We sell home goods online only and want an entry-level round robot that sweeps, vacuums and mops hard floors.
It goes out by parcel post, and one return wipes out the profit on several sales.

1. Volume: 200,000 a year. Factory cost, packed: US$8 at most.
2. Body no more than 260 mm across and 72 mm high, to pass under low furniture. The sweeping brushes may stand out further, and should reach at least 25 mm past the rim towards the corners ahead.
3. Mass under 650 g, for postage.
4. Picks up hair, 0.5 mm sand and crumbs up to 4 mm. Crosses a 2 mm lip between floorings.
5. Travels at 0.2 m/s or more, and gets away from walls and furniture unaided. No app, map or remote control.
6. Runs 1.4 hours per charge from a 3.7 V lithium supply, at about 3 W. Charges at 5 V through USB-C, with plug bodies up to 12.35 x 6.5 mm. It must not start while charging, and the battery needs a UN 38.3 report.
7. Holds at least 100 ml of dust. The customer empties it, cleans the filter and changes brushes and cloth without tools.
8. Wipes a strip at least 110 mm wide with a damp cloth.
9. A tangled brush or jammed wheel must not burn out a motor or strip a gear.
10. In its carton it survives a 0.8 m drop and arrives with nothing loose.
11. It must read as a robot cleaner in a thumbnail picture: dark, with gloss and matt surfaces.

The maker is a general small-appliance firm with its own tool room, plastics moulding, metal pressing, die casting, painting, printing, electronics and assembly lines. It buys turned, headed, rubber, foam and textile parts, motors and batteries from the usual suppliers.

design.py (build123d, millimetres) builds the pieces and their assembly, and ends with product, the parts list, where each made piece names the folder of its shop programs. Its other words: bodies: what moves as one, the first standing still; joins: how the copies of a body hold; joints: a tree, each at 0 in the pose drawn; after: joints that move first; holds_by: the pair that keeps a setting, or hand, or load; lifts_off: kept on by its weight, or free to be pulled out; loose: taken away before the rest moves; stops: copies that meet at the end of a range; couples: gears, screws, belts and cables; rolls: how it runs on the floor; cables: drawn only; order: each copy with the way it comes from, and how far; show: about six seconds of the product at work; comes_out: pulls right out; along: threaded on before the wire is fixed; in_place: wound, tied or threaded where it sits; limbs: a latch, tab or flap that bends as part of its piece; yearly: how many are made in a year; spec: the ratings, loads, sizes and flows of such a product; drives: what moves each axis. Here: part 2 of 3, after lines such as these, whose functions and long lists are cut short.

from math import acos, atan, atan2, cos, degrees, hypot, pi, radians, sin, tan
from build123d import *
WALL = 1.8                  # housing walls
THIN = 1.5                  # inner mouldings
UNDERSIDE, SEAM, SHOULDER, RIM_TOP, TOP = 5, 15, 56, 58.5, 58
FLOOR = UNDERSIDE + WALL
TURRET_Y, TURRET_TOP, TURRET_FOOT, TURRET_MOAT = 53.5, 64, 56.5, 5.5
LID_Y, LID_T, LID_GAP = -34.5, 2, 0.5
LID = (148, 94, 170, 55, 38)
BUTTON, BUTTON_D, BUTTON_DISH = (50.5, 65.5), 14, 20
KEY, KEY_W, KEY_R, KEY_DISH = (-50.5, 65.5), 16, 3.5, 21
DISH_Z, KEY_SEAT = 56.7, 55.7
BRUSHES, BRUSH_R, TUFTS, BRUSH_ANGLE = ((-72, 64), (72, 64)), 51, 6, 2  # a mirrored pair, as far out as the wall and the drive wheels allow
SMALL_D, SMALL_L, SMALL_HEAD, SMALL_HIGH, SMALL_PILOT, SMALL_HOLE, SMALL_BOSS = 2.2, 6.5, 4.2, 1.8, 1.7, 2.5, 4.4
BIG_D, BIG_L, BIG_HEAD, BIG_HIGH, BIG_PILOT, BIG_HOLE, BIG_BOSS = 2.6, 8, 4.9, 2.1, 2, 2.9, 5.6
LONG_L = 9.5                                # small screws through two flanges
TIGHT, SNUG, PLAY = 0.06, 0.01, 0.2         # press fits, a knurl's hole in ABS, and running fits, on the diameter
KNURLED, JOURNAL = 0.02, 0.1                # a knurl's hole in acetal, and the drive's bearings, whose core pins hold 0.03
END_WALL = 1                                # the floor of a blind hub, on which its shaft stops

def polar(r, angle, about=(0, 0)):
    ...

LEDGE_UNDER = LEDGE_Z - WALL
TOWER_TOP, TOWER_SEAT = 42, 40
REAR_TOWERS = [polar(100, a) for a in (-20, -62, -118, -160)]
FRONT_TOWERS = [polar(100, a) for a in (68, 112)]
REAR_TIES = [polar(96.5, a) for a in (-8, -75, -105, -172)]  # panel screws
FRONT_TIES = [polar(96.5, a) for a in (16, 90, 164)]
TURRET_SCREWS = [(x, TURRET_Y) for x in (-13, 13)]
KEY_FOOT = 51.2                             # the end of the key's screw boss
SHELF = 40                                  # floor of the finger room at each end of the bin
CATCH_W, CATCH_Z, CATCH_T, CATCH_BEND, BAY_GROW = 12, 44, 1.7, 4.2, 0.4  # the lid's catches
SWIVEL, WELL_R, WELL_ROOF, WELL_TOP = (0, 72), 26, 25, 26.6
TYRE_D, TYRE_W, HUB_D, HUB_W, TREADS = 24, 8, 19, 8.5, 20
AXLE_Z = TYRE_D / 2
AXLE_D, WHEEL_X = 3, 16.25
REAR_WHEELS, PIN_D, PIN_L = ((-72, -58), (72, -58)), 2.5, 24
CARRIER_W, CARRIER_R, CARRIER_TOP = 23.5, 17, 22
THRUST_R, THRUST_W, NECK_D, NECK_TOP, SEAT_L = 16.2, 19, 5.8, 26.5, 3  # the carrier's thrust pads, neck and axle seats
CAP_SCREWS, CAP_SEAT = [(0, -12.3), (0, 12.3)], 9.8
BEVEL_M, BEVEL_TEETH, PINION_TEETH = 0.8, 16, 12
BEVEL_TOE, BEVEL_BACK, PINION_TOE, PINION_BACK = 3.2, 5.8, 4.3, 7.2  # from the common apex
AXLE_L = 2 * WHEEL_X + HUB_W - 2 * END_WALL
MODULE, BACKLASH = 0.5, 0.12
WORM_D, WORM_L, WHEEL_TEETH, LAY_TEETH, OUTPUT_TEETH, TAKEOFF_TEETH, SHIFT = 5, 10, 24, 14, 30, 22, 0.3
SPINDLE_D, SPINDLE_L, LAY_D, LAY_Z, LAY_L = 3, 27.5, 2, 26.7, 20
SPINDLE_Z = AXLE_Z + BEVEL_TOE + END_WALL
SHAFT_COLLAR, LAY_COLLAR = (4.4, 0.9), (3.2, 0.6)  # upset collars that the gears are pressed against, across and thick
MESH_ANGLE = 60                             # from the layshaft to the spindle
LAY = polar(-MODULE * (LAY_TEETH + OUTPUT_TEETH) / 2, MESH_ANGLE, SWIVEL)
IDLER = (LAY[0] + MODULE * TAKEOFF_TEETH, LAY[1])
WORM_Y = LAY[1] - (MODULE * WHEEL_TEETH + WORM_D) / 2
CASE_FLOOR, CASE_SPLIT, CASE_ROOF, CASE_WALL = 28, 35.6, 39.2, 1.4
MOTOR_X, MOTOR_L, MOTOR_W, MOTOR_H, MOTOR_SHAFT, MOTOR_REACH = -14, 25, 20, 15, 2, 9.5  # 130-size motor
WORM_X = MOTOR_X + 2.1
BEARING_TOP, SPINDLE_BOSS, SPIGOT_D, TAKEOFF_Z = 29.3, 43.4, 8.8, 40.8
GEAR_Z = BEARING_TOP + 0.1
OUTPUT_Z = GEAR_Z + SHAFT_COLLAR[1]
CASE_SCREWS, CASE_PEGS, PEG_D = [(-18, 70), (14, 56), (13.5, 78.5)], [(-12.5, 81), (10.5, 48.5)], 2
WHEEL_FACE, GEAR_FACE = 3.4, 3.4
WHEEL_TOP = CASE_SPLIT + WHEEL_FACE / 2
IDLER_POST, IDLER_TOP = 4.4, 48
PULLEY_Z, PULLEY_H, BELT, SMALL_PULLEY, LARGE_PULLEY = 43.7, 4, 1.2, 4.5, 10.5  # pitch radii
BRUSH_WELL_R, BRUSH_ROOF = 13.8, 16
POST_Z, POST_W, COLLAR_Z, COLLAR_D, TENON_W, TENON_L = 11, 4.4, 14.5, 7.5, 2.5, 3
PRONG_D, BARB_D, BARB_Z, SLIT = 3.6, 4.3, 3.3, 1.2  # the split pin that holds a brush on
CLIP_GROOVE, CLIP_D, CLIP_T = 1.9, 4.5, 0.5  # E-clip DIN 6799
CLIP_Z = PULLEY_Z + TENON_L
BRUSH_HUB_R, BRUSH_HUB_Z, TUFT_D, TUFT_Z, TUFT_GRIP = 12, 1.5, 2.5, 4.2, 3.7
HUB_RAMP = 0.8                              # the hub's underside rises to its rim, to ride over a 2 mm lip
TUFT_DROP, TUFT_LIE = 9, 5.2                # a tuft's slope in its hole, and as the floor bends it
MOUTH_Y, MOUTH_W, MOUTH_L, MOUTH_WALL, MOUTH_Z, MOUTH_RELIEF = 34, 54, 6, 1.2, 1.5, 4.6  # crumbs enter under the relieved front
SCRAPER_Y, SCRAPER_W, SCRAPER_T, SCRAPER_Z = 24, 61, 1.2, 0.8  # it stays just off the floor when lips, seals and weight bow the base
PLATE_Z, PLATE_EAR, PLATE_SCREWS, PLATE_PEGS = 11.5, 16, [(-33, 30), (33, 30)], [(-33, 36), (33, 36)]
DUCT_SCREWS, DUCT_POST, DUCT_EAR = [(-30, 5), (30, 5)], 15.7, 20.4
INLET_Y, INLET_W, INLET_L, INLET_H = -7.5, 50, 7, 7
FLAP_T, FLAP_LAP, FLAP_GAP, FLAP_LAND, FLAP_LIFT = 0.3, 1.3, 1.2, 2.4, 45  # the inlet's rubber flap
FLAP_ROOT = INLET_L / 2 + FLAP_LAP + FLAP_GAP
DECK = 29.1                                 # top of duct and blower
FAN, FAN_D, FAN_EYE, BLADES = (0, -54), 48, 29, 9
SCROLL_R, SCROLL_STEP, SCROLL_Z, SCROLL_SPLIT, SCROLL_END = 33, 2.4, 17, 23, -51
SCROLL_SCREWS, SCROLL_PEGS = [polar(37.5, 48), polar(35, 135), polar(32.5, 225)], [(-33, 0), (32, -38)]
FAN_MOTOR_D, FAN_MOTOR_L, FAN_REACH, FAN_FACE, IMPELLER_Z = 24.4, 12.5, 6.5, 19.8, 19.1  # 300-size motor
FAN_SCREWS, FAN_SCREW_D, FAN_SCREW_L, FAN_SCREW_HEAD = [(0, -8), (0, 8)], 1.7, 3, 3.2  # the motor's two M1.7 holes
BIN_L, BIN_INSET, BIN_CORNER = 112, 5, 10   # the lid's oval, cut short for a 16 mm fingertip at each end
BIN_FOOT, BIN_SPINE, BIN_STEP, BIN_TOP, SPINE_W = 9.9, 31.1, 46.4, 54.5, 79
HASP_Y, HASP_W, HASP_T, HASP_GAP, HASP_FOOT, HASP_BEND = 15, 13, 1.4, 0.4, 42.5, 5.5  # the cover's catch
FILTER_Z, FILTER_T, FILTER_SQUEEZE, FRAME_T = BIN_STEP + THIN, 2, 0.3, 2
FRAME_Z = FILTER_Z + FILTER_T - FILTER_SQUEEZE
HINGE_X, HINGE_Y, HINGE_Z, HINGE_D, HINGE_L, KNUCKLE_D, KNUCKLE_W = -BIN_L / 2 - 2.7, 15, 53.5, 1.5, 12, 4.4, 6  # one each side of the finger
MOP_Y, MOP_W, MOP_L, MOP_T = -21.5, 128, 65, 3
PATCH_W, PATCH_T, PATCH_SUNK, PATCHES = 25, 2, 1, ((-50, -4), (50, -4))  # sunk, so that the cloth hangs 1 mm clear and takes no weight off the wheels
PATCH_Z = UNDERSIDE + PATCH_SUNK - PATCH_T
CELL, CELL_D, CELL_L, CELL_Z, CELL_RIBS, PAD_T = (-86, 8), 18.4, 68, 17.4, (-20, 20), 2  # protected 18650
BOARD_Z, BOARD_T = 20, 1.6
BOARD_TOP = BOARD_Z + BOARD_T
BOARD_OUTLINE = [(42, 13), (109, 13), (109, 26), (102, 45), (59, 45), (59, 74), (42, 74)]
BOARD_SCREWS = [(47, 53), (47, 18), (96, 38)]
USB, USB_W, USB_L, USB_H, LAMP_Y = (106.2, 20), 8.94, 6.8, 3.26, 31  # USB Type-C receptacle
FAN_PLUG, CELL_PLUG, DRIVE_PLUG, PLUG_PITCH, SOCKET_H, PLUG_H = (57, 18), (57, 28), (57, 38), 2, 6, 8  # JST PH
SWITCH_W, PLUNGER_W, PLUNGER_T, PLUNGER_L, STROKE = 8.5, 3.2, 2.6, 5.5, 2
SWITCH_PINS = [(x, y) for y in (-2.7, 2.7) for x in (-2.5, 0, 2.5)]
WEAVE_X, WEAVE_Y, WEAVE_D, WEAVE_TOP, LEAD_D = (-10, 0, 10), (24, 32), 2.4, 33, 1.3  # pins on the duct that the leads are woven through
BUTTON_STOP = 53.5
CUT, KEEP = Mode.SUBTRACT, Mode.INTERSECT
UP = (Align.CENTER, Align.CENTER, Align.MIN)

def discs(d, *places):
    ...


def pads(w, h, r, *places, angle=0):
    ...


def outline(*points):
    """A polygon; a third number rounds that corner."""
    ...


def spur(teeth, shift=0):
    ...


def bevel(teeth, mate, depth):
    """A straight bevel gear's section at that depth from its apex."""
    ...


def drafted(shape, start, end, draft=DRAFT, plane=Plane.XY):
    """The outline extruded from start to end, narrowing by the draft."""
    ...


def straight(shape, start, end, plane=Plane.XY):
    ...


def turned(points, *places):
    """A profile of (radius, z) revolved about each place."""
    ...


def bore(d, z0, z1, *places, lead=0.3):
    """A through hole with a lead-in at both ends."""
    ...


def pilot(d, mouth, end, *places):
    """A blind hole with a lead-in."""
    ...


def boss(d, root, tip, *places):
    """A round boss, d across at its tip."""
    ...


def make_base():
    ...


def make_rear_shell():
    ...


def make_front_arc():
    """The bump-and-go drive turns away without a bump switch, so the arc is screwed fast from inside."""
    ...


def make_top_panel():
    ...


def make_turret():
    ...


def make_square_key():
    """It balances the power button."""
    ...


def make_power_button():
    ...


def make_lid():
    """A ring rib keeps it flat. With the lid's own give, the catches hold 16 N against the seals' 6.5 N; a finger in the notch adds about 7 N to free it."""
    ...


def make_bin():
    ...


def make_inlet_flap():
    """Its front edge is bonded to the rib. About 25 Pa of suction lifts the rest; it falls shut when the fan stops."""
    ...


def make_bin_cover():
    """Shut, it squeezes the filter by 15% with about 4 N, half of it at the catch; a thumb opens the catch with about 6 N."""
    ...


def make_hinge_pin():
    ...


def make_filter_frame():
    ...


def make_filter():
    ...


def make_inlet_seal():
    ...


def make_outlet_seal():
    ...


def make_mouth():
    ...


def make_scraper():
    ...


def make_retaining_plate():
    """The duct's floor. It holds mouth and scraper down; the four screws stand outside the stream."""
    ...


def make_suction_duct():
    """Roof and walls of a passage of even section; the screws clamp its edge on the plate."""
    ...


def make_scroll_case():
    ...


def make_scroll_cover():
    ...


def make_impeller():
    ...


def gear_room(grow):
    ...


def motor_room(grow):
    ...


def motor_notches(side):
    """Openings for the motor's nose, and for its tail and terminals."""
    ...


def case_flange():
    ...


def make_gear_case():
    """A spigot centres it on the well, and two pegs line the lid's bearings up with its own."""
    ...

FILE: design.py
def make_gear_lid():
    """The spindle's end stands proud of its bearing, so that an anvil takes the load when the bevel gear is pressed on."""
    hump, top, thrust = CASE_SPLIT + MOTOR_H / 2, CASE_ROOF + CASE_WALL, WHEEL_TOP + LAY_COLLAR[1] + 0.1
    with BuildPart() as p:
        add(straight(case_flange(), CASE_SPLIT, CASE_SPLIT + THIN))
        add(drafted(gear_room(CASE_WALL), CASE_SPLIT + THIN, top) + drafted(motor_room(CASE_WALL), CASE_SPLIT + THIN, hump + CASE_WALL))
        add(turned([(0, top), (3.2, top), (3.2, TAKEOFF_Z), (IDLER_POST / 2 + 0.03, TAKEOFF_Z), (IDLER_POST / 2 - 0.04, IDLER_TOP), (0, IDLER_TOP)], IDLER))
        add(drafted(gear_room(0), CASE_SPLIT, CASE_ROOF) + drafted(motor_room(0), CASE_SPLIT, hump), mode=CUT)
        add(motor_notches(1), mode=CUT)
        add(boss(SPINDLE_D + 3, top, SPINDLE_BOSS, SWIVEL) + boss(LAY_D + 3, CASE_ROOF, thrust, LAY))
        add(bore(SPINDLE_D + JOURNAL, CASE_ROOF, SPINDLE_BOSS, SWIVEL, lead=0.2) + bore(LAY_D + JOURNAL, thrust, top, LAY, lead=0.2), mode=CUT)
        # a hole for one peg, and for the other a slot that points at it
        way = Vector(CASE_PEGS[1]) - Vector(CASE_PEGS[0])
        add(bore(PEG_D + JOURNAL, CASE_SPLIT, CASE_SPLIT + THIN, CASE_PEGS[0], lead=0.2), mode=CUT)
        add(straight(pads(PEG_D + 0.6, PEG_D + JOURNAL, PEG_D / 2, CASE_PEGS[1], angle=degrees(atan2(way.Y, way.X))), CASE_SPLIT, CASE_SPLIT + THIN), mode=CUT)
        add(pilot(SMALL_PILOT, IDLER_TOP, top, IDLER) + straight(discs(SMALL_HOLE, *CASE_SCREWS), CASE_SPLIT, CASE_SPLIT + THIN), mode=CUT)
    return p.part


def make_worm():
    """Single start, right hand; a groove faces +y on the wheel's centre line."""
    lead, pitch_r, root, tip = pi * MODULE, WORM_D / 2, WORM_D / 2 - 1.25 * MODULE, WORM_D / 2 + MODULE
    half_gap = lambda r: lead / 4 + BACKLASH / 2 + (r - pitch_r) * tan(radians(20))
    first = (LAY[0] - WORM_X - lead / 4) % lead - 2 * lead
    with BuildPart() as groove:
        with BuildLine() as path:
            Helix(lead, lead, pitch_r)
        with BuildSketch(Plane.XZ):
            add(outline((root, -half_gap(root)), (tip + 0.1, -half_gap(tip + 0.1)), (tip + 0.1, half_gap(tip + 0.1)), (root, half_gap(root))))
        sweep(path=path.line, is_frenet=True)
    with BuildPart() as p:
        add(turned([(0, 0), (root - 0.1, 0), (root - 0.1, 0.6), (tip, 1.8), (tip, WORM_L - 1.4), (root - 0.1, WORM_L - 0.2), (root - 0.1, WORM_L), (0, WORM_L)]))
        for k in range(9):
            add(Pos(0, 0, first + k * lead) * groove.part, mode=CUT)
        add(pilot(MOTOR_SHAFT - KNURLED, 0, MOTOR_X + MOTOR_REACH - WORM_X), mode=CUT)
    return p.part


def make_worm_wheel():
    low = CASE_SPLIT - WHEEL_FACE / 2 - GEAR_Z
    with BuildPart() as p:
        extrude(spur(LAY_TEETH, SHIFT), low, dir=(0, 0, 1))
        extrude(Plane.XY.offset(low) * spur(WHEEL_TEETH), WHEEL_FACE, dir=(0, 0, 1))
        add(bore(LAY_D - TIGHT, 0, WHEEL_TOP - GEAR_Z, lead=0.2), mode=CUT)
    return p.part


def make_output_gear():
    hub = CASE_ROOF - 0.1 - OUTPUT_Z
    with BuildPart() as p:
        extrude(spur(OUTPUT_TEETH, -SHIFT), GEAR_FACE, dir=(0, 0, 1))
        add(boss(5.8, 1, hub))
        add(bore(SPINDLE_D - KNURLED, 0, hub), mode=CUT)
    return p.part


def groove_profile(pitch_r, low_r, high_r, z):
    """A pulley's rim from its lower to its upper flange."""
    mid, floor = z + PULLEY_H / 2, pitch_r - BELT / 2
    return [(low_r, z), (low_r, mid - 1.1), (floor, mid - 0.7), (floor, mid + 0.7), (high_r, mid + 1.1), (high_r, z + PULLEY_H)]


def geared_pulley(hole):
    face = PULLEY_Z - TAKEOFF_Z
    with BuildPart() as p:
        extrude(spur(TAKEOFF_TEETH), face, dir=(0, 0, 1))
        add(turned([(0, face), *groove_profile(SMALL_PULLEY, 4.7, 5.2, face), (0, face + PULLEY_H)]))
        add(hole, mode=CUT)
    return p.part


def make_takeoff_gear():
    return geared_pulley(pilot(LAY_D - TIGHT, 0, LAY_Z + LAY_L - TAKEOFF_Z))


def make_idler_gear():
    return geared_pulley(bore(IDLER_POST + JOURNAL + 0.06, 0, PULLEY_Z + PULLEY_H - TAKEOFF_Z))


def shaft_profile(d, length, collar=None, at=0):
    """A pin with chamfered ends, and a collar that begins that far along it."""
    ring = [(d / 2, at), (collar[0] / 2, at), (collar[0] / 2, at + collar[1]), (d / 2, at + collar[1])] if collar else []
    return [(0, 0), (d / 2 - 0.3, 0), (d / 2, 0.3), *ring, (d / 2, length - 0.3), (d / 2 - 0.3, length), (0, length)]


SPINDLE = (SPINDLE_D, SPINDLE_L, SHAFT_COLLAR, GEAR_Z - SPINDLE_Z)
LAYSHAFT = (LAY_D, LAY_L, LAY_COLLAR, WHEEL_TOP - LAY_Z)
AXLE = (AXLE_D, AXLE_L, SHAFT_COLLAR, AXLE_L / 2 + PINION_TOE - SHAFT_COLLAR[1])


def shaft(*sizes):
    with BuildPart() as p:
        with BuildSketch(Plane.XZ):
            add(outline(*shaft_profile(*sizes)))
        revolve(axis=Axis.Z)
    return p.part


def make_spindle():
    return shaft(*SPINDLE)


def make_layshaft():
    return shaft(*LAYSHAFT)


# ---- Carrier and wheels ----
def make_axle():
    return shaft(*AXLE)


def bevel_gear(teeth, mate, toe, back, tip_r, hub, hole):
    with BuildPart() as p:
        loft([bevel(teeth, mate, toe).face(), bevel(teeth, mate, back).face()], ruled=True)
        Cylinder(tip_r, back, align=UP, mode=KEEP)
        add(turned([(0, back), (tip_r, back), (tip_r, back + 0.9), (2.8, back + 0.9), (2.75, hub), (0, hub)]))
        add(hole, mode=CUT)
    return p.part


def make_bevel_gear():
    hub = CARRIER_TOP - THIN - 0.2 - AXLE_Z
    return bevel_gear(BEVEL_TEETH, PINION_TEETH, BEVEL_TOE, BEVEL_BACK, 6.9, hub, pilot(SPINDLE_D - KNURLED, hub, BEVEL_TOE + END_WALL))


def make_bevel_pinion():
    hub = CARRIER_W / 2 - SEAT_L - 0.15
    return bevel_gear(PINION_TEETH, BEVEL_TEETH, PINION_TOE, PINION_BACK, 5.4, hub, bore(AXLE_D - TIGHT, PINION_TOE, hub))


def carrier_plan(shrink):
    with BuildSketch() as s:
        Circle(CARRIER_R - shrink)
        Rectangle(CARRIER_W - 2 * shrink, 2 * CARRIER_R + 1, mode=KEEP)
        fillet(s.vertices(), 3 - shrink)
    return s.sketch


def axle_seat():
    return straight(discs(AXLE_D + JOURNAL, (0, AXLE_Z)), -3 * CARRIER_W, 3 * CARRIER_W, Plane.YZ)


def seat_ribs(root):
    """They lengthen the axle's two seats inward from the side walls."""
    places = [(s * (CARRIER_W - SEAT_L - 0.7) / 2, 0) for s in (-1, 1)]
    return drafted(pads(SEAT_L - 0.7, AXLE_D + 2.6, 0, *places), AXLE_Z, root, -0.6)


def make_carrier():
    """It carries 2.3 N on two greased pads, before and behind the spindle. They hold it flat up to a push of 1.5 N; it swivels at 1 N."""
    with BuildPart() as p:
        add(drafted(carrier_plan(0), AXLE_Z, CARRIER_TOP))
        add(drafted(carrier_plan(THIN), AXLE_Z, CARRIER_TOP - THIN), mode=CUT)
        add(boss(NECK_D, CARRIER_TOP - 0.5, NECK_TOP) + seat_ribs(CARRIER_TOP - 1))
        ring = turned([(THRUST_R - 1.4, CARRIER_TOP), (THRUST_R + 0.2, CARRIER_TOP), (THRUST_R, WELL_ROOF), (THRUST_R - 1.2, WELL_ROOF)])[0]
        add(ring.intersect(drafted(pads(THRUST_W, 4 * THRUST_R, 0), CARRIER_TOP, WELL_ROOF, 5)[0]).solids())
        add(boss(SMALL_BOSS, CARRIER_TOP - 1, AXLE_Z - 0.8, *CAP_SCREWS))
        add(drafted(pads(2.4, 3, 0, *[(x, y * 1.2) for x, y in CAP_SCREWS]), CARRIER_TOP - 1, AXLE_Z + 0.5))
        add(bore(SPINDLE_D + JOURNAL, CARRIER_TOP - THIN, NECK_TOP, lead=0.2) + pilot(SMALL_PILOT, AXLE_Z - 0.8, CAP_SEAT + SMALL_L + 1.5, *CAP_SCREWS), mode=CUT)
        add(axle_seat(), mode=CUT)
    return p.part


def make_carrier_cap():
    with BuildPart() as p:
        add(drafted(carrier_plan(0), AXLE_Z, UNDERSIDE - 0.5))
        fillet(p.edges().group_by(Axis.Z)[0], 1)
        add(drafted(carrier_plan(THIN), AXLE_Z, UNDERSIDE + 1), mode=CUT)
        add(boss(7.4, UNDERSIDE + 0.5, AXLE_Z, *CAP_SCREWS) + seat_ribs(UNDERSIDE + 0.5))
        add(turned([(0, 0), (2.6, 0), (2.4, CAP_SEAT), (SMALL_HOLE / 2, CAP_SEAT), (SMALL_HOLE / 2, AXLE_Z - 0.8), (2.3, AXLE_Z - 0.8), (2.5, AXLE_Z), (0, AXLE_Z)], *CAP_SCREWS), mode=CUT)
        add(axle_seat(), mode=CUT)
    return p.part


def wheel_hub(hole):
    r, w = HUB_D / 2, HUB_W / 2
    side = [(3.1, w), (3.2, 0.7), (r - 1.4, 0.7), (r - 1.3, w - 0.25), (r - 0.3, w - 0.25), (r, w - 0.6), (r, 0.9), (r + 0.6, 0.6)]
    with BuildPart() as p:
        with BuildSketch(Plane.XZ):
            add(outline((0, w), *side, *[(x, -z) for x, z in reversed(side)], (0, -w)))
        revolve(axis=Axis.Z)
        add(hole, mode=CUT)
    return p.part


def make_drive_hub():
    return wheel_hub(pilot(AXLE_D - KNURLED, -HUB_W / 2, HUB_W / 2 - END_WALL))


def make_rear_hub():
    return wheel_hub(bore(PIN_D + PLAY, -HUB_W / 2, HUB_W / 2))


def make_tyre():
    r, w, seat = TYRE_D / 2, TYRE_W / 2, HUB_D / 2 - 0.25
    side = [(seat + 0.64, 0.6), (seat, 0.9), (seat, w), (r - 0.3, w, 1)]
    with BuildPart() as p:
        with BuildSketch(Plane.XZ):
            add(outline(*side, (r, 0), *[(q[0], -q[1], *q[2:]) for q in reversed(side)]))
        revolve(axis=Axis.Z)
        for side in (-1, 1):
            with PolarLocations(r, TREADS, start_angle=side * 90 / TREADS):
                add(drafted(pads(1.6, 1.2, 0), side * w, side * 0.8, 1.5), mode=CUT)
    return p.part


# ---- Brushes ----
def make_brush_shaft():
    """A square at each end carries the torque. The split pin holds the brush until a hand pulls with 4 N, and a clip holds the pulley."""
    prong, barb, collar, head = PRONG_D / 2, BARB_D / 2, COLLAR_D / 2, CLIP_Z + CLIP_T + 0.1
    with BuildPart() as p:
        add(turned([(0, BARB_Z - 1.6), (prong - 0.2, BARB_Z - 1.6), (barb, BARB_Z - 0.6), (barb, BARB_Z - barb + prong), (prong, BARB_Z), (prong, POST_Z), (0, POST_Z)]))
        add(straight(pads(BARB_D + 1, PRONG_D - 0.8, 0), 0, POST_Z), mode=KEEP)
        add(straight(pads(SLIT, 2 * POST_Z - 0.4, 0.5), -BARB_D, BARB_D, Plane.XZ), mode=CUT)
        add(straight(pads(POST_W, POST_W, 0.5, angle=45), POST_Z, COLLAR_Z))
        add(turned([(0, COLLAR_Z), (collar, COLLAR_Z), (collar, BRUSH_ROOF - 0.2), (2.05, BRUSH_ROOF - 0.2), (2.05, BRUSH_ROOF + 3), (1.8, BRUSH_ROOF + 5), (1.8, PULLEY_Z), (0, PULLEY_Z)]))
        add(straight(pads(TENON_W, TENON_W, 0.3, angle=45), PULLEY_Z, CLIP_Z))
        add(turned([(0, CLIP_Z), (CLIP_GROOVE / 2, CLIP_Z), (CLIP_GROOVE / 2, head), (TENON_W / 2, head), (TENON_W / 2, head + 0.8), (TENON_W / 2 - 0.3, head + 1.1), (0, head + 1.1)]))
    return p.part


def make_brush_pulley():
    flange, rim = LARGE_PULLEY + 0.8, LARGE_PULLEY - 2
    with BuildPart() as p:
        add(turned([(0, 0), *groove_profile(LARGE_PULLEY, flange, flange, 0), (rim, PULLEY_H), (rim - 0.1, 1.4), (3.1, 1.4), (3, TENON_L), (0, TENON_L)]))
        with PolarLocations(5.7, 4):
            add(straight(pads(6.2, 1, 0), 1, TENON_L - 0.3))
        add(straight(pads(TENON_W + PLAY, TENON_W + PLAY, 0.3, angle=45), 0, TENON_L), mode=CUT)
    return p.part


def tuft_place(k):
    """From the hub's rim, outward along z."""
    return Rot(0, 0, 360 * k / TUFTS) * Pos(BRUSH_HUB_R, 0, TUFT_Z) * Rot(0, 90 + TUFT_DROP, 0)


def brush_hub_moulding():
    r, low, high = BRUSH_HUB_R, BRUSH_HUB_Z, 8
    with BuildPart() as p:
        add(turned([(0, low), (r - 3.5, low), (r - 0.1, low + HUB_RAMP, 0.5), (r + 0.1, high), (r - 3.6, high), (r - 3.8, low + 1.4), (4.4, low + 1.4), (4.2, COLLAR_Z), (0, COLLAR_Z)]))
        hole, seat = PRONG_D / 2 + 0.05, BARB_Z + 0.15
        add(turned([(0, low), (hole + 0.8, low), (hole + 0.75, seat - 0.75), (hole, seat), (hole + 0.1, POST_Z - 0.8), (hole + 0.4, POST_Z - 0.3), (0, POST_Z - 0.3)]), mode=CUT)
        add(drafted(pads(POST_W + PLAY + 0.1, POST_W + PLAY + 0.1, 0.5, angle=45), COLLAR_Z, POST_Z - 0.3, 0.6), mode=CUT)
        chamfer(p.faces().sort_by(Axis.Z)[-1].inner_wires()[0].edges(), 0.3)
    return p.part


def make_brush_hub():
    with BuildPart() as p:
        add(brush_hub_moulding())
        add([tuft_place(k) * straight(discs(TUFT_D), -TUFT_GRIP - 1, 1)[0] for k in range(TUFTS)], mode=CUT)
    return p.part


def make_tuft():
    reach = BRUSH_R - BRUSH_HUB_R
    with BuildPart() as p:
        add(straight(discs(TUFT_D + TIGHT), -TUFT_GRIP, 0.8))
        for x, strands in ((-0.32, 9), (0.32, 8)):
            fan = []
            for k in range(strands):
                a = (k - (strands - 1) / 2) * 1.55
                fan += [polar(reach + 4 - k % 3 * 0.6, 90 + a + side * 0.45, (0, -4)) for side in (-1, 1)] + [polar(17, 90 + a + 0.78, (0, -4))]
            add(Rot(0, TUFT_LIE - TUFT_DROP, 0) * straight(outline((-0.9, 0.5), (0.9, 0.5), *fan[:-1]), x - 0.33, x + 0.33, Plane.YZ)[0])
    return p.part


BELT_SPAN = hypot(BRUSHES[1][0] - IDLER[0], BRUSHES[1][1] - IDLER[1])
BELT_ANGLE = degrees(atan2(BRUSHES[1][1] - IDLER[1], BRUSHES[1][0] - IDLER[0]))


def belt_loop(grow):
    a = degrees(acos((SMALL_PULLEY - LARGE_PULLEY) / BELT_SPAN))
    small, large = [[polar(r + grow, t, (x, 0)) for t in (a, turn, -a)] for r, x, turn in ((SMALL_PULLEY, 0, 180), (LARGE_PULLEY, BELT_SPAN, 0))]
    with BuildSketch() as s:
        with BuildLine():
            ThreePointArc(*small)
            ThreePointArc(*large)
            Line(small[0], large[0])
            Line(small[2], large[2])
        make_face()
    return s.sketch


def make_belt():
    with BuildPart() as p:
        with BuildSketch():
            add(belt_loop(BELT / 2))
            add(belt_loop(-BELT / 2), mode=CUT)
        extrude(amount=BELT / 2, both=True)
    return p.part


# ---- Mop ----
def sheet(shape, t):
    with BuildPart() as p:
        extrude(shape, t)
    return p.part


def make_mop_pad():
    """A limp cloth."""
    return sheet(pads(MOP_W, MOP_L, 8), MOP_T)


def make_hook_patch():
    return sheet(pads(PATCH_W, PATCH_W, 1), PATCH_T)


def make_cell_pad():
    return sheet(pads(10, 50, 1), PAD_T)


# ---- Board and bought parts ----
def on_board(x, y):
    """The board's origin lies under the button."""
    return (x - BUTTON[0], y - BUTTON[1])


def poles(n):
    return [(0, (k - (n - 1) / 2) * PLUG_PITCH) for k in range(n)]


SOCKETS = ((FAN_PLUG, 2), (CELL_PLUG, 3), (DRIVE_PLUG, 2))


def board_outline():
    return outline(*[(*on_board(*corner), 1.5) for corner in BOARD_OUTLINE])


def make_board():
    with BuildPart() as p:
        with BuildSketch():
            add(board_outline())
            add(discs(SMALL_HOLE, *[on_board(*place) for place in BOARD_SCREWS]), mode=CUT)
            add(discs(0.9, *SWITCH_PINS), mode=CUT)
            add(discs(0.75, *[on_board(x, y + dy) for (x, y), n in SOCKETS for _, dy in poles(n)]), mode=CUT)
        extrude(amount=BOARD_T)
    return p.part


def make_switch():
    with BuildPart() as p:
        Box(SWITCH_W, SWITCH_W, SWITCH_W, align=UP)
        add(straight(discs(0.6, *SWITCH_PINS), 0, -3))
        add(straight(pads(4.2, 4.2, 0), SWITCH_W - 4 - STROKE, SWITCH_W - 1) + straight(pads(PLUNGER_W + 0.1, PLUNGER_T + 0.1, 0.8), SWITCH_W - 1, SWITCH_W), mode=CUT)
    return p.part


def make_plunger():
    with BuildPart() as p:
        add(straight(pads(4.1, 4.1, 0), SWITCH_W - 4, SWITCH_W - 1) + straight(pads(PLUNGER_W, PLUNGER_T, 0.8), SWITCH_W - 1, SWITCH_W + PLUNGER_L))
    return p.part


def socket(n):
    with BuildPart() as p:
        Box(4.5, n * PLUG_PITCH + 1.9, SOCKET_H, align=UP)
        add(straight(pads(3.3, n * PLUG_PITCH + 0.8, 0), 1.5, SOCKET_H) + straight(pads(1, 1.2, 0, (-1.9, 0)), 2.5, SOCKET_H), mode=CUT)
        add(straight(discs(0.6, *poles(n)), 0, -3))
    return p.part


def plug(n):
    with BuildPart() as p:
        add(straight(pads(3.3 + TIGHT, n * PLUG_PITCH + 0.8 + TIGHT, 0), 1.5, SOCKET_H) + straight(pads(1, 1, 0, (-1.7, 0)), 3, SOCKET_H))
        add(straight(pads(4.5, n * PLUG_PITCH + 1.8, 0), SOCKET_H, PLUG_H))
    return p.part


def make_usb_socket():
    with BuildPart() as p:
        add(straight(pads(USB_W, USB_H, 1.2, (0, USB_H / 2)), -USB_L / 2, USB_L / 2, Plane.YZ))
        add(straight(pads(8.34, 2.56, 1.1, (0, USB_H / 2)), -USB_L / 2 + 0.8, USB_L / 2, Plane.YZ), mode=CUT)
        add(straight(pads(6.7, 0.7, 0, (0, USB_H / 2)), -USB_L / 2, USB_L / 2 - 1.5, Plane.YZ))
    return p.part


def make_cell():
    with BuildPart() as p:
        Cylinder(CELL_D / 2, CELL_L)
        fillet(p.edges().filter_by(GeomType.CIRCLE), 0.8)
    return p.part


def make_drive_motor():
    with BuildPart() as p:
        with BuildSketch():
            Circle(MOTOR_W / 2)
            Rectangle(MOTOR_H, MOTOR_W + 1, mode=KEEP)
        extrude(amount=-MOTOR_L)
        add(straight(discs(6), 0, 1.6) + straight(discs(10), -MOTOR_L, -MOTOR_L - 2) + straight(pads(2, 0.5, 0, (0, -7), (0, 7)), -MOTOR_L, -MOTOR_L - 4))
        add(straight(discs(MOTOR_SHAFT + 0.05), -MOTOR_L, 1.6), mode=CUT)
    return p.part


def make_fan_motor():
    with BuildPart() as p:
        add(straight(discs(FAN_MOTOR_D), 0, -FAN_MOTOR_L) + straight(discs(6.2), 0, 1.5))
        add(straight(pads(3, 1.5, 0, (FAN_MOTOR_D / 2, -2), (FAN_MOTOR_D / 2, 2)), -FAN_MOTOR_L + 1.5, -FAN_MOTOR_L + 2))
        add(straight(discs(MOTOR_SHAFT + 0.05), -FAN_MOTOR_L + 1, 1.5) + straight(discs(FAN_SCREW_D, *FAN_SCREWS), 0, -2.5), mode=CUT)
    return p.part


def rotor(back, front):
    with BuildPart() as p:
        add(turned([(0, back), (MOTOR_SHAFT / 2, back), (MOTOR_SHAFT / 2, front - 0.2), (MOTOR_SHAFT / 2 - 0.2, front), (0, front)]))
    return p.part


def screw(d, length, head, high, washer=0):
    """A cross-recessed thread-forming screw."""
    collar = [(washer / 2, 0), (washer / 2, 0.6), (head / 2, 0.6)] if washer else [(head / 2, 0)]
    with BuildPart() as p:
        add(turned([(0, -length), (0.1 * d, -length), (d / 2, 0.8 * d - length), (d / 2, 0), *collar, (head / 2, 0.58 * high), (head / 3, high), (0, high)]))
        for angle in (0, 90):
            add(straight(pads(d, 0.5, 0, angle=angle), high - 1, high), mode=CUT)
    return p.part


def make_fan_screw():
    r, head = FAN_SCREW_D / 2, FAN_SCREW_HEAD / 2
    with BuildPart() as p:
        add(turned([(0, 0), (head, 0), (r, r - head), (r, -FAN_SCREW_L), (0, -FAN_SCREW_L)]))
        for angle in (0, 90):
            add(straight(pads(FAN_SCREW_D, 0.4, 0, angle=angle), 0, -0.5), mode=CUT)
    return p.part


def make_clip():
    with BuildPart() as p:
        with BuildSketch():
            Circle(CLIP_D / 2)
            Circle(CLIP_GROOVE / 2, mode=CUT)
            add(outline((0, -0.78), (0.7, -0.78), (CLIP_D / 2, -1.1), (CLIP_D / 2, 1.1), (0.7, 0.78), (0, 0.78)), mode=CUT)
        extrude(amount=CLIP_T)
    return p.part


def dowel(d, length):
    with BuildPart() as p:
        Cylinder(d / 2, length, align=UP)
        chamfer(p.edges().filter_by(GeomType.CIRCLE), d / 10)
    return p.part


if __name__ == "__main__":
    small, long = (screw(SMALL_D, length, SMALL_HEAD, SMALL_HIGH) for length in (SMALL_L, LONG_L))
    big = screw(BIG_D, BIG_L, BIG_HEAD, BIG_HIGH)
    tyre, drive_hub, rear_hub, rear_pin = make_tyre(), make_drive_hub(), make_rear_hub(), dowel(PIN_D, PIN_L)
    brush_shaft, pulley, brush_hub, tuft, belt, patch = make_brush_shaft(), make_brush_pulley(), make_brush_hub(), make_tuft(), make_belt(), make_hook_patch()
    socket_2, plug_2, clip, fan_screw = socket(2), plug(2), make_clip(), make_fan_screw()
    along_x, along_y, upward = (0, 90, 0), (-90, 0, 0), (180, 0, 0)
    drive_wheels = [(SWIVEL[0] + s * WHEEL_X, SWIVEL[1]) for s in (-1, 1)]
    brushes = [Location((*place, 0), (0, 0, s * BRUSH_ANGLE)) for s, place in zip((1, -1), BRUSHES)]
    belt_z, hinge_pin = PULLEY_Z + PULLEY_H / 2, make_hinge_pin()
    droop = (PATCH_Z - MOP_T) / (PATCHES[0][1] - PATCH_W / 2 - MOP_Y + MOP_L / 2)
    assembly = Compound(children=[
        Location((0, 0, 0)) * make_base(),  # Base-1
        Location((0, 0, 0)) * make_rear_shell(),  # Rear shell-1
        Location((0, 0, 0)) * make_front_arc(),  # Front arc-1
        Location((0, 0, 0)) * make_top_panel(),  # Top panel-1
        Location((0, TURRET_Y, TURRET_FOOT)) * make_turret(),  # Turret-1
        Location((*KEY, KEY_SEAT)) * make_square_key(),  # Square key-1
        Location((*BUTTON, BUTTON_STOP)) * make_power_button(),  # Power button-1
        Location((0, LID_Y, TOP - LID_T)) * make_lid(),  # Lid-1
        Location((0, LID_Y, 0)) * make_bin(),  # Bin-1
        Location((0, LID_Y, 0)) * make_bin_cover(),  # Bin cover-1

        *[Location((HINGE_X, LID_Y + s * (HINGE_Y - HINGE_L / 2), HINGE_Z), (-90 * s, 0, 0)) * hinge_pin for s in (1, -1)],  # Hinge pin
        Location((0, INLET_Y, BIN_SPINE + INLET_H)) * make_inlet_flap(),  # Inlet flap-1
        Location((0, LID_Y, FRAME_Z - FILTER_T)) * make_filter(),  # Filter-1
        Location((0, LID_Y, FRAME_Z)) * make_filter_frame(),  # Filter frame-1
        Location((0, INLET_Y, DECK)) * make_inlet_seal(),  # Inlet seal-1
        Location((*FAN, DECK)) * make_outlet_seal(),  # Outlet seal-1
        Location((0, MOUTH_Y, FLOOR)) * make_mouth(),  # Suction mouth-1
        Location((0, SCRAPER_Y, FLOOR)) * make_scraper(),  # Scraper-1
        Location((0, 0, 0)) * make_retaining_plate(),  # Retaining plate-1
        Location((0, 0, 0)) * make_suction_duct(),  # Suction duct-1
        Location((*FAN, 0)) * make_scroll_case(),  # Scroll case-1
        Location((*FAN, 0)) * make_scroll_cover(),  # Scroll cover-1
        Location((*FAN, IMPELLER_Z)) * make_impeller(),  # Impeller-1
        Location((*FAN, FAN_FACE)) * make_fan_motor(),  # Fan motor-1
        Location((*FAN, FAN_FACE)) * rotor(1 - FAN_MOTOR_L, FAN_REACH),  # Fan rotor-1
        Location((0, 0, 0)) * make_gear_case(),  # Gear case-1
        Location((0, 0, 0)) * make_gear_lid(),  # Gear lid-1
        Location((MOTOR_X, WORM_Y, CASE_SPLIT), along_x) * make_drive_motor(),  # Drive motor-1
        Location((MOTOR_X, WORM_Y, CASE_SPLIT), along_x) * rotor(-MOTOR_L, MOTOR_REACH),  # Drive rotor-1
        Location((WORM_X, WORM_Y, CASE_SPLIT), along_x) * make_worm(),  # Worm-1
        Location((*LAY, LAY_Z)) * make_layshaft(),  # Layshaft-1
        Location((*LAY, GEAR_Z), (0, 0, MESH_ANGLE)) * make_worm_wheel(),  # Worm wheel-1
        Location((*LAY, TAKEOFF_Z)) * make_takeoff_gear(),  # Take-off gear-1
        Location((*IDLER, TAKEOFF_Z), (0, 0, 180 / TAKEOFF_TEETH)) * make_idler_gear(),  # Idler gear-1
        Location((*SWIVEL, SPINDLE_Z)) * make_spindle(),  # Spindle-1
        Location((*SWIVEL, OUTPUT_Z), (0, 0, MESH_ANGLE + 180 / OUTPUT_TEETH)) * make_output_gear(),  # Output gear-1
        Location((*SWIVEL, AXLE_Z)) * make_bevel_gear(),  # Bevel gear-1
        Location((*SWIVEL, 0)) * make_carrier(),  # Carrier-1
        Location((*SWIVEL, 0)) * make_carrier_cap(),  # Carrier cap-1
        Location((SWIVEL[0] - AXLE_L / 2, SWIVEL[1], AXLE_Z), along_x) * make_axle(),  # Axle-1
        Location((*SWIVEL, AXLE_Z), (0, 90, 180 / PINION_TEETH)) * make_bevel_pinion(),  # Bevel pinion-1
        *[Location((*place, AXLE_Z), (0, 90 * s, 0)) * drive_hub for s, place in zip((-1, 1), drive_wheels)],  # Drive hub
        *[Location((*place, AXLE_Z), along_x) * rear_hub for place in REAR_WHEELS],  # Rear hub
        *[Location((*place, AXLE_Z), along_x) * tyre for place in (*drive_wheels, *REAR_WHEELS)],  # Tyre
        *[Location((x - PIN_L / 2, y, AXLE_Z), along_x) * rear_pin for x, y in REAR_WHEELS],  # Rear axle
        *[place * brush_shaft for place in brushes],  # Brush shaft
        *[place * Pos(0, 0, PULLEY_Z) * pulley for place in brushes],  # Brush pulley
        *[place * Pos(0, 0, CLIP_Z) * clip for place in brushes],  # Pulley clip
        *[place * brush_hub for place in brushes],  # Brush hub
        *[place * tuft_place(k) * tuft for place in brushes for k in range(TUFTS)],  # Tuft
        Location((*LAY, belt_z), (0, 0, 180 - BELT_ANGLE)) * belt,  # Belt-1
        Location((*IDLER, belt_z), (0, 0, BELT_ANGLE)) * belt,  # Belt-2
        *[Location((*place, PATCH_Z)) * patch for place in PATCHES],  # Hook patch
        Location((0, MOP_Y, droop * MOP_L / 2), (degrees(droop), 0, 0)) * make_mop_pad(),  # Mop pad-1
        Location((*CELL, FLOOR)) * make_cell_pad(),  # Cell pad-1
        Location((*CELL, CELL_Z), along_y) * make_cell(),  # Cell-1
        Location((*BUTTON, BOARD_Z)) * make_board(),  # Board-1
        Location((*BUTTON, BOARD_TOP)) * make_switch(),  # Switch-1
        Location((*BUTTON, BOARD_TOP)) * make_plunger(),  # Switch plunger-1
        Location((*USB, BOARD_TOP)) * make_usb_socket(),  # USB socket-1
        *[Location((*place, BOARD_TOP)) * socket_2 for place in (FAN_PLUG, DRIVE_PLUG)],  # Motor socket
        *[Location((*place, BOARD_TOP)) * plug_2 for place in (FAN_PLUG, DRIVE_PLUG)],  # Motor plug
        Location((*CELL_PLUG, BOARD_TOP)) * socket(3),  # Cell socket-1
        Location((*CELL_PLUG, BOARD_TOP)) * plug(3),  # Cell plug-1
        *[Location((*place, TOWER_SEAT), upward) * big for place in REAR_TOWERS + FRONT_TOWERS],  # Shell screw
        *[Location((*place, LEDGE_UNDER), upward) * small for place in REAR_TIES + FRONT_TIES],  # Panel screw
        *[Location((*place, TURRET_FOOT - WALL), upward) * small for place in TURRET_SCREWS],  # Turret screw
        Location((*KEY, KEY_FOOT - THIN), upward) * small,  # Key screw-1
        *[Location((*place, PLATE_EAR)) * long for place in PLATE_SCREWS],  # Plate screw
        *[Location((*place, DUCT_EAR)) * long for place in DUCT_SCREWS],  # Duct screw
        *[Location((FAN[0] + x, FAN[1] + y, SCROLL_SPLIT + THIN)) * long for x, y in SCROLL_SCREWS],  # Blower screw
        *[Location((FAN[0] + x, FAN[1] + y, FAN_FACE + CASE_WALL - PLAY / 2)) * fan_screw for x, y in FAN_SCREWS],  # Fan screw
        *[Location((*place, CASE_SPLIT + THIN)) * long for place in CASE_SCREWS],  # Gearbox screw
        *[Location((SWIVEL[0] + x, SWIVEL[1] + y, CAP_SEAT), upward) * small for x, y in CAP_SCREWS],  # Cap screw
        *[Location((*place, BOARD_TOP)) * small for place in BOARD_SCREWS],  # Board screw
        Location((*IDLER, IDLER_TOP)) * screw(SMALL_D, SMALL_L, SMALL_HEAD, SMALL_HIGH, washer=7),  # Idler screw-1
    ])


# ---- Product ----
GLOSS, SATIN, BLACK, WHITE = "#151516 gloss plastic", "#222224 matt plastic", "#1a1a1b plastic", "#f0efe8 plastic"
ACETAL, WIRE = "acetal (POM)", "cold-heading steel C10C"
MADE = [("Base", "ABS", BLACK), ("Rear shell", "ABS", GLOSS), ("Front arc", "ABS", GLOSS), ("Top panel", "ABS", SATIN), ("Turret", "ABS", SATIN),
        ("Square key", "ABS", SATIN), ("Power button", "ABS", GLOSS), ("Lid", "ABS", SATIN), ("Bin", "ABS", BLACK), ("Bin cover", "ABS", BLACK),
        ("Filter", "felt", "white felt"), ("Filter frame", "ABS", BLACK), ("Inlet seal", "foam", "dark grey foam"), ("Outlet seal", "foam", "dark grey foam"),
        ("Suction mouth", "TPE", "grey rubber"), ("Scraper", "TPE", "grey rubber"), ("Retaining plate", "ABS", BLACK), ("Suction duct", "ABS", BLACK),
        ("Scroll case", "ABS", BLACK), ("Scroll cover", "ABS", BLACK), ("Impeller", "PA6", BLACK), ("Gear case", "PA6", BLACK), ("Gear lid", "PA6", BLACK),
        ("Worm", ACETAL, WHITE), ("Worm wheel", "PA6", WHITE), ("Output gear", ACETAL, WHITE), ("Take-off gear", "PA6", WHITE), ("Idler gear", ACETAL, WHITE),
        ("Bevel gear", ACETAL, WHITE), ("Bevel pinion", "PA6", WHITE), ("Spindle", WIRE, "nickel"), ("Layshaft", WIRE, "nickel"), ("Axle", WIRE, "nickel"),
        ("Carrier", ACETAL, BLACK), ("Carrier cap", ACETAL, BLACK), ("Drive hub", ACETAL, BLACK), ("Rear hub", ACETAL, BLACK), ("Tyre", "TPE", "black rubber"),
        ("Brush shaft", ACETAL, BLACK), ("Brush pulley", ACETAL, BLACK), ("Brush hub", "ABS", BLACK), ("Mop pad", "felt", "#6fc3e0 felt"),
        ("Cell pad", "foam", "dark grey foam"), ("Hinge pin", WIRE, "nickel"), ("Inlet flap", "rubber NR", "black rubber"), ("Board", "FR4", "green")]
DRIVE_MOTOR, FAN_MOTOR = "brushed DC motor, 130 size, 3.7 V 1 W, 7000 rpm, knurled shaft", "brushed DC motor, 300 size, 3.7 V 2 W, 10000 rpm, knurled shaft"
SWITCH = "latching push switch 8.5 x 8.5, 30 V 0.3 A, with return spring"
SMALL_SCREW, LONG_SCREW = f"TAPPING {SMALL_D}x{SMALL_L}", f"TAPPING {SMALL_D}x{LONG_L}"


def bought(name, material, finish, grams, **more):
    return {"bought": name, "material": material, "finish": finish, "grams": grams, **more}


def copies(name, first, last=None):
    return [f"{name}-{k}" for k in (range(first, last + 1) if last else range(1, first + 1))]


def put(names, way, travel=40):
    return {"put": names.split(", ") if isinstance(names, str) else names, "from": way, "travel": travel}


def group(name, *steps):
    return {"group": name, "steps": list(steps)}


def hinge(name, on, at, axis, **more):
    return {"name": name, "type": "hinge", "on": on, "moves": name, "at": list(at), "axis": axis, **more}


def lead(colour, *points):
    return {"d": LEAD_D, "finish": colour + " plastic", "through": [["frame", list(at), list(way)] for at, way in points]}


X, Y, Z = [1, 0, 0], [0, 1, 0], [0, 0, 1]
LID_OFF, BIN_OFF, COVER_OPEN = 300, 150, 272
LEFT, BACK, DOWN = [-1, 0, 0], [0, -1, 0], [0, 0, -1]
PLUG_TOP, TAIL_X, CELL_END = BOARD_TOP + PLUG_H, MOTOR_X - MOTOR_L - 4, CELL[1] + CELL_L / 2


def to_plug(place, dy):
    x, y = place[0], place[1] + dy
    return [((x - 12, y, PLUG_TOP + 6), X), ((x - 6, y, PLUG_TOP + 6), X), ((x, y, PLUG_TOP), DOWN)]


def woven(y, z):
    return [((x, y + side * (WEAVE_D + LEAD_D + 0.2) / 2, z), X) for x, side in zip(WEAVE_X, (-1, 1, -1))]


def drive_lead(colour, s):
    out, back = WORM_Y + 7 * s, DRIVE_PLUG[1] - s
    return lead(colour, ((TAIL_X, out, CASE_SPLIT), LEFT), ((TAIL_X - (out - back) / 2, (out + back) / 2, CASE_SPLIT), BACK),
                ((TAIL_X, back, CASE_SPLIT), X), *woven(WEAVE_Y[1], WEAVE_TOP - 2.5 + 0.8 * s), *to_plug(DRIVE_PLUG, -s))


def cell_lead(colour, s):
    x, y, z = CELL[0] + 2 * s, CELL_PLUG[1] + 2 * s, CELL_Z + 5
    return lead(colour, ((CELL[0] - 2 * s, CELL_END, z), Y), ((CELL[0] + 8, CELL_END + 8 + 2 * s, z + 2), X), ((CELL[0] + 17 + 2 * s, CELL_END - 1, z + 4), BACK),
                ((CELL[0] + 30, y, z + 7), X), *woven(WEAVE_Y[0], WEAVE_TOP - 3.5 + 1.6 * s), *to_plug(CELL_PLUG, 2 * s))


def fan_lead(colour, s):
    z = FAN_FACE - FAN_MOTOR_L + 1.75
    return lead(colour, ((FAN[0] + FAN_MOTOR_D / 2 + 1.5, FAN[1] + 2 * s, z), X), ((35.5, FAN[1] + 20, z + 3 + s), Y), ((35.5, -16, z + 5 + s), Y),
                ((35.5, 6, 24 + s), [0, 1, 0.5]), ((40 - s, FAN_PLUG[1] - 2 + s, 32), [0.5, 0.5, 0.7]), *to_plug(FAN_PLUG, s)[1:])


product = {
    "name": "Round sweeping, vacuuming and mopping robot",
    "yearly": 200000,
    "pieces": {
        **{name: {"folder": name.lower().replace("-", "").replace(" ", "_"), "material": material, "finish": finish} for name, material, finish in MADE},
        "Drive motor": bought(DRIVE_MOTOR, "steel", "zinc steel", 16),
        "Drive rotor": bought(DRIVE_MOTOR, "steel", "steel", 0.8),
        "Fan motor": bought(FAN_MOTOR, "steel", "zinc steel", 21,
                            threads=[{"male": False, "d": FAN_SCREW_D, "pitch": 0.35, "from": [*place, 0], "to": [*place, -2.5]} for place in FAN_SCREWS]),
        "Fan rotor": bought(FAN_MOTOR, "steel", "steel", 0.4),
        "Cell": bought("18650 Li-ion cell 3.7 V 1200 mAh with protection circuit, thermistor and leads", "steel", "#1f6fe0 plastic", 38),
        "Switch": bought(SWITCH, "PA6", "grey plastic", 0.8),
        "Switch plunger": bought(SWITCH, "PA6", WHITE, 0.1),
        "USB socket": bought("USB Type-C receptacle, 6 pins, 5 V 3 A", "stainless steel 304", "steel", 0.6),
        "Motor socket": bought("JST B2B-PH-K header, 2 A", "PA6", WHITE, 0.1),
        "Motor plug": bought("JST PHR-2 plug, 2 A", "PA6", WHITE, 0.1),
        "Cell socket": bought("JST B3B-PH-K header, 2 A", "PA6", WHITE, 0.15),
        "Cell plug": bought("JST PHR-3 plug, 2 A", "PA6", WHITE, 0.15),
        "Belt": bought("square rubber drive belt 1.2 x 1.2, 165 inside", "rubber", "#d8d8d4 rubber", 0.3),  # stretched 7%; it slips at 9 mN m on a brush
        "Tuft": bought("tuft of nylon brush filament 0.18", "PA6", BLACK, 0.2, flexible=True),
        "Hook patch": bought("self-adhesive hook tape 25 x 25", "PA6", WHITE, 0.3),
        "Rear axle": {"bought": f"ISO2338 {PIN_D}x{PIN_L}"},
        "Pulley clip": {"bought": f"DIN6799 {CLIP_GROOVE}"},
        "Fan screw": bought(f"countersunk screw M{FAN_SCREW_D} x {FAN_SCREW_L} with locking patch", "steel", "zinc steel", 0.07,
                            threads=[{"male": True, "d": FAN_SCREW_D, "pitch": 0.35, "from": [0, 0, -0.8], "to": [0, 0, -FAN_SCREW_L]}]),
        "Shell screw": {"bought": f"TAPPING {BIG_D}x{BIG_L}"},
        **{f"{name} screw": {"bought": SMALL_SCREW} for name in ("Panel", "Turret", "Key", "Cap", "Board")},
        **{f"{name} screw": {"bought": LONG_SCREW} for name in ("Plate", "Duct", "Blower", "Gearbox")},
        "Idler screw": bought("washer-head thread-forming screw PWA 2.2 x 6.5", "steel", "zinc steel", 0.4,
                              threads=[{"male": True, "d": SMALL_D, "pitch": -1, "from": [0, 0, 0], "to": [0, 0, -SMALL_L]}]),
    },
    "bodies": {
        "frame": ["Base-1"],
        "swivel": ["Carrier-1", "Carrier cap-1", *copies("Cap screw", 2)],
        "axle": ["Axle-1", "Bevel pinion-1", *copies("Drive hub", 2), *copies("Tyre", 2)],
        "spindle": ["Spindle-1", "Output gear-1", "Bevel gear-1"],
        "layshaft": ["Layshaft-1", "Worm wheel-1", "Take-off gear-1"],
        "idler": ["Idler gear-1"],
        "drive motor": ["Drive rotor-1", "Worm-1"],
        "left brush": ["Brush shaft-1", "Brush pulley-1", "Pulley clip-1", "Brush hub-1", *copies("Tuft", 1, 6)],
        "right brush": ["Brush shaft-2", "Brush pulley-2", "Pulley clip-2", "Brush hub-2", *copies("Tuft", 7, 12)],
        "left wheel": ["Rear hub-1", "Tyre-3"],
        "right wheel": ["Rear hub-2", "Tyre-4"],
        "impeller": ["Fan rotor-1", "Impeller-1"],
        "button": ["Power button-1", "Switch plunger-1"],
        "lid": ["Lid-1"],
        "bin": ["Bin-1", *copies("Hinge pin", 2), "Inlet flap-1"],
        "filter": ["Filter frame-1", "Filter-1"],
        "bin cover": ["Bin cover-1"],
        "mop": ["Mop pad-1"],
    },
    "joins": [
        *[[a + "-1", b + "-1", "press"] for a, b in (
            ("Worm", "Drive rotor"), ("Worm wheel", "Layshaft"), ("Take-off gear", "Layshaft"), ("Output gear", "Spindle"), ("Bevel gear", "Spindle"),
            ("Bevel pinion", "Axle"), ("Impeller", "Fan rotor"), ("Power button", "Switch plunger"), ("Cell plug", "Cell socket"))],
        *[[f"{a}-{k}", f"{b}-{k}", "press"] for k in (1, 2) for a, b in (
            ("Tyre", "Drive hub"), ("Motor plug", "Motor socket"))],
        *[[f"{name}-{k}", f"Brush shaft-{k}", "snap"] for k in (1, 2) for name in ("Brush hub", "Pulley clip")],
        *[join for k in (1, 2) for join in (
            [f"Drive hub-{k}", "Axle-1", "press"], [f"Tyre-{k + 2}", f"Rear hub-{k}", "press"], [f"Hinge pin-{k}", "Bin-1", "press"],
            [f"Rear axle-{k}", "Base-1", "snap"], [f"Hook patch-{k}", "Base-1", "glue"])],
        *[[f"Tuft-{k + 1}", f"Brush hub-{k // TUFTS + 1}", "press"] for k in range(2 * TUFTS)],
        *[[name, "Board-1", "solder"] for name in ("Switch-1", "USB socket-1", "Cell socket-1", *copies("Motor socket", 2))],
        ["Filter-1", "Filter frame-1", "glue"],  # heat-bonded
        ["Inlet seal-1", "Suction duct-1", "glue"], ["Outlet seal-1", "Scroll cover-1", "glue"], ["Cell pad-1", "Base-1", "glue"], ["Inlet flap-1", "Bin-1", "glue"],
    ],
    "joints": [
        hinge("swivel", "frame", (*SWIVEL, WELL_ROOF - 2), Z),
        hinge("axle", "swivel", (*SWIVEL, AXLE_Z), LEFT),
        hinge("spindle", "frame", (*SWIVEL, CASE_FLOOR), Z),
        hinge("layshaft", "frame", (*LAY, CASE_SPLIT), Z),
        hinge("idler", "frame", (*IDLER, PULLEY_Z), Z),
        hinge("drive motor", "frame", (MOTOR_X, WORM_Y, CASE_SPLIT), X),
        hinge("left brush", "frame", (*BRUSHES[0], PULLEY_Z - 10), Z),
        hinge("right brush", "frame", (*BRUSHES[1], PULLEY_Z - 10), Z),
        hinge("left wheel", "frame", (*REAR_WHEELS[0], AXLE_Z), LEFT),
        hinge("right wheel", "frame", (*REAR_WHEELS[1], AXLE_Z), LEFT),
        hinge("impeller", "frame", (*FAN, FAN_FACE), DOWN),
        {"name": "button", "type": "slide", "on": "frame", "moves": "button", "at": [*BUTTON, BUTTON_STOP], "axis": DOWN, "range": [0, STROKE],
         "holds_by": ["Switch-1", "Switch plunger-1"]},
        # Lid, bin and filter lift right off and are then in the hand. Shut, the cover holds the filter, and the lid holds the bin on its seals
        {"name": "lid", "type": "slide", "on": "frame", "moves": "lid", "at": [0, LID_Y, TOP], "axis": Z, "range": [0, LID_OFF], "comes_out": True, "holds_by": "hand",
         "after": {"left catch": CATCH_BEND, "right catch": CATCH_BEND}},
        {"name": "bin", "type": "slide", "on": "frame", "moves": "bin", "at": [0, LID_Y, BIN_STEP], "axis": Z, "range": [0, BIN_OFF], "comes_out": True, "holds_by": "hand",
         "after": {"lid": LID_OFF}},
        hinge("bin cover", "bin", (HINGE_X, LID_Y, HINGE_Z), BACK, range=[0, COVER_OPEN], after={"lid": LID_OFF, "bin": BIN_OFF, "cover catch": HASP_BEND},
              holds_by=["Bin cover-1", "Bin-1"]),
        {"name": "filter", "type": "slide", "on": "bin", "moves": "filter", "at": [0, LID_Y, FRAME_Z], "axis": Z, "range": [0, 30], "comes_out": True, "lifts_off": True,
         "after": {"lid": LID_OFF, "bin": BIN_OFF, "bin cover": 180}},
        {"name": "mop", "type": "slide", "on": "frame", "moves": "mop", "at": [0, MOP_Y, PATCH_Z], "axis": DOWN, "range": [0, 20], "loose": True},
    ],
    "limbs": [
        *[{"name": name, "of": "Lid-1", "box": [[s * LID[0] / 2 - 3, -CATCH_W, SHELF - TOP], [s * LID[0] / 2 + 3, CATCH_W, -0.2]],
           "at": [s * (LID[0] - CATCH_T) / 2, LID_Y, TOP - LID_T - 0.2], "axis": [0, s, 0], "range": [0, CATCH_BEND]} for name, s in (("left catch", -1), ("right catch", 1))],
        {"name": "cover catch", "of": "Bin cover-1", "box": [[BIN_L / 2 - 1.2, HASP_Y - HASP_W, HASP_FOOT - 1], [BIN_L / 2 + 4, HASP_Y + HASP_W, BIN_TOP - 0.2]],
         "at": [BIN_L / 2 + HASP_GAP + HASP_T / 2, LID_Y + HASP_Y, BIN_TOP - 0.2], "axis": BACK, "range": [0, HASP_BEND]},
        {"name": "flap", "of": "Inlet flap-1", "box": [[-INLET_W, -INLET_L, -1], [INLET_W, FLAP_ROOT, 1]],
         "at": [0, INLET_Y + FLAP_ROOT, BIN_SPINE + INLET_H + FLAP_T], "axis": LEFT, "range": [0, FLAP_LIFT]},
    ],
    "stops": [{"joint": "lid", "at": 0, "between": ["Lid-1", "Top panel-1"]}, {"joint": "bin", "at": 0, "between": ["Bin-1", "Top panel-1"]},
              {"joint": "button", "at": 0, "between": ["Power button-1", "Top panel-1"]},
              {"joint": "button", "at": STROKE, "between": ["Switch plunger-1", "Switch-1"]},
              {"joint": "filter", "at": 0, "between": ["Filter-1", "Bin-1"]}, {"joint": "bin cover", "at": COVER_OPEN, "between": ["Bin cover-1", "Bin-1"]}],
    "couples": [
        {"follows": "layshaft", "drive": "drive motor", "ratio": -1 / WHEEL_TEETH, "between": ["Worm wheel-1", "Worm-1"]},
        {"follows": "spindle", "drive": "layshaft", "ratio": -LAY_TEETH / OUTPUT_TEETH, "between": ["Output gear-1", "Worm wheel-1"]},
        {"follows": "axle", "drive": "spindle", "ratio": BEVEL_TEETH / PINION_TEETH, "between": ["Bevel pinion-1", "Bevel gear-1"]},
        {"follows": "idler", "drive": "layshaft", "ratio": -1, "between": ["Idler gear-1", "Take-off gear-1"]},
        {"follows": "left brush", "drive": "layshaft", "between": ["Brush pulley-1", "Take-off gear-1"], "belt": "Belt-1"},
        {"follows": "right brush", "drive": "idler", "between": ["Brush pulley-2", "Idler gear-1"], "belt": "Belt-2"},
    ],
    "rolls": {"along": Y, "wheels": [["axle", "Tyre-1", "Tyre-2"], ["left wheel", "Tyre-3"], ["right wheel", "Tyre-4"]], "driven_by": "axle"},
    "drives": [
        # One motor turns the wheels (38.6:1, 180 rpm, 0.23 m/s) and both brushes (56:1, 125 rpm, 3 mN m each). Running against 0.3 N of drag takes 0.5 mN m.
        # At a wall the push rises to 1 N, one tyre slips and the carrier swivels; that takes 1 mN m for about a second.
        {"joint": "drive motor", "by": ["Drive motor-1", "Drive rotor-1"], "rated": 0.0008, "peak": 0.004, "speed": 42000},
        {"joint": "impeller", "by": ["Fan motor-1", "Fan rotor-1"], "rated": 0.001, "peak": 0.004, "speed": 60000},
    ],
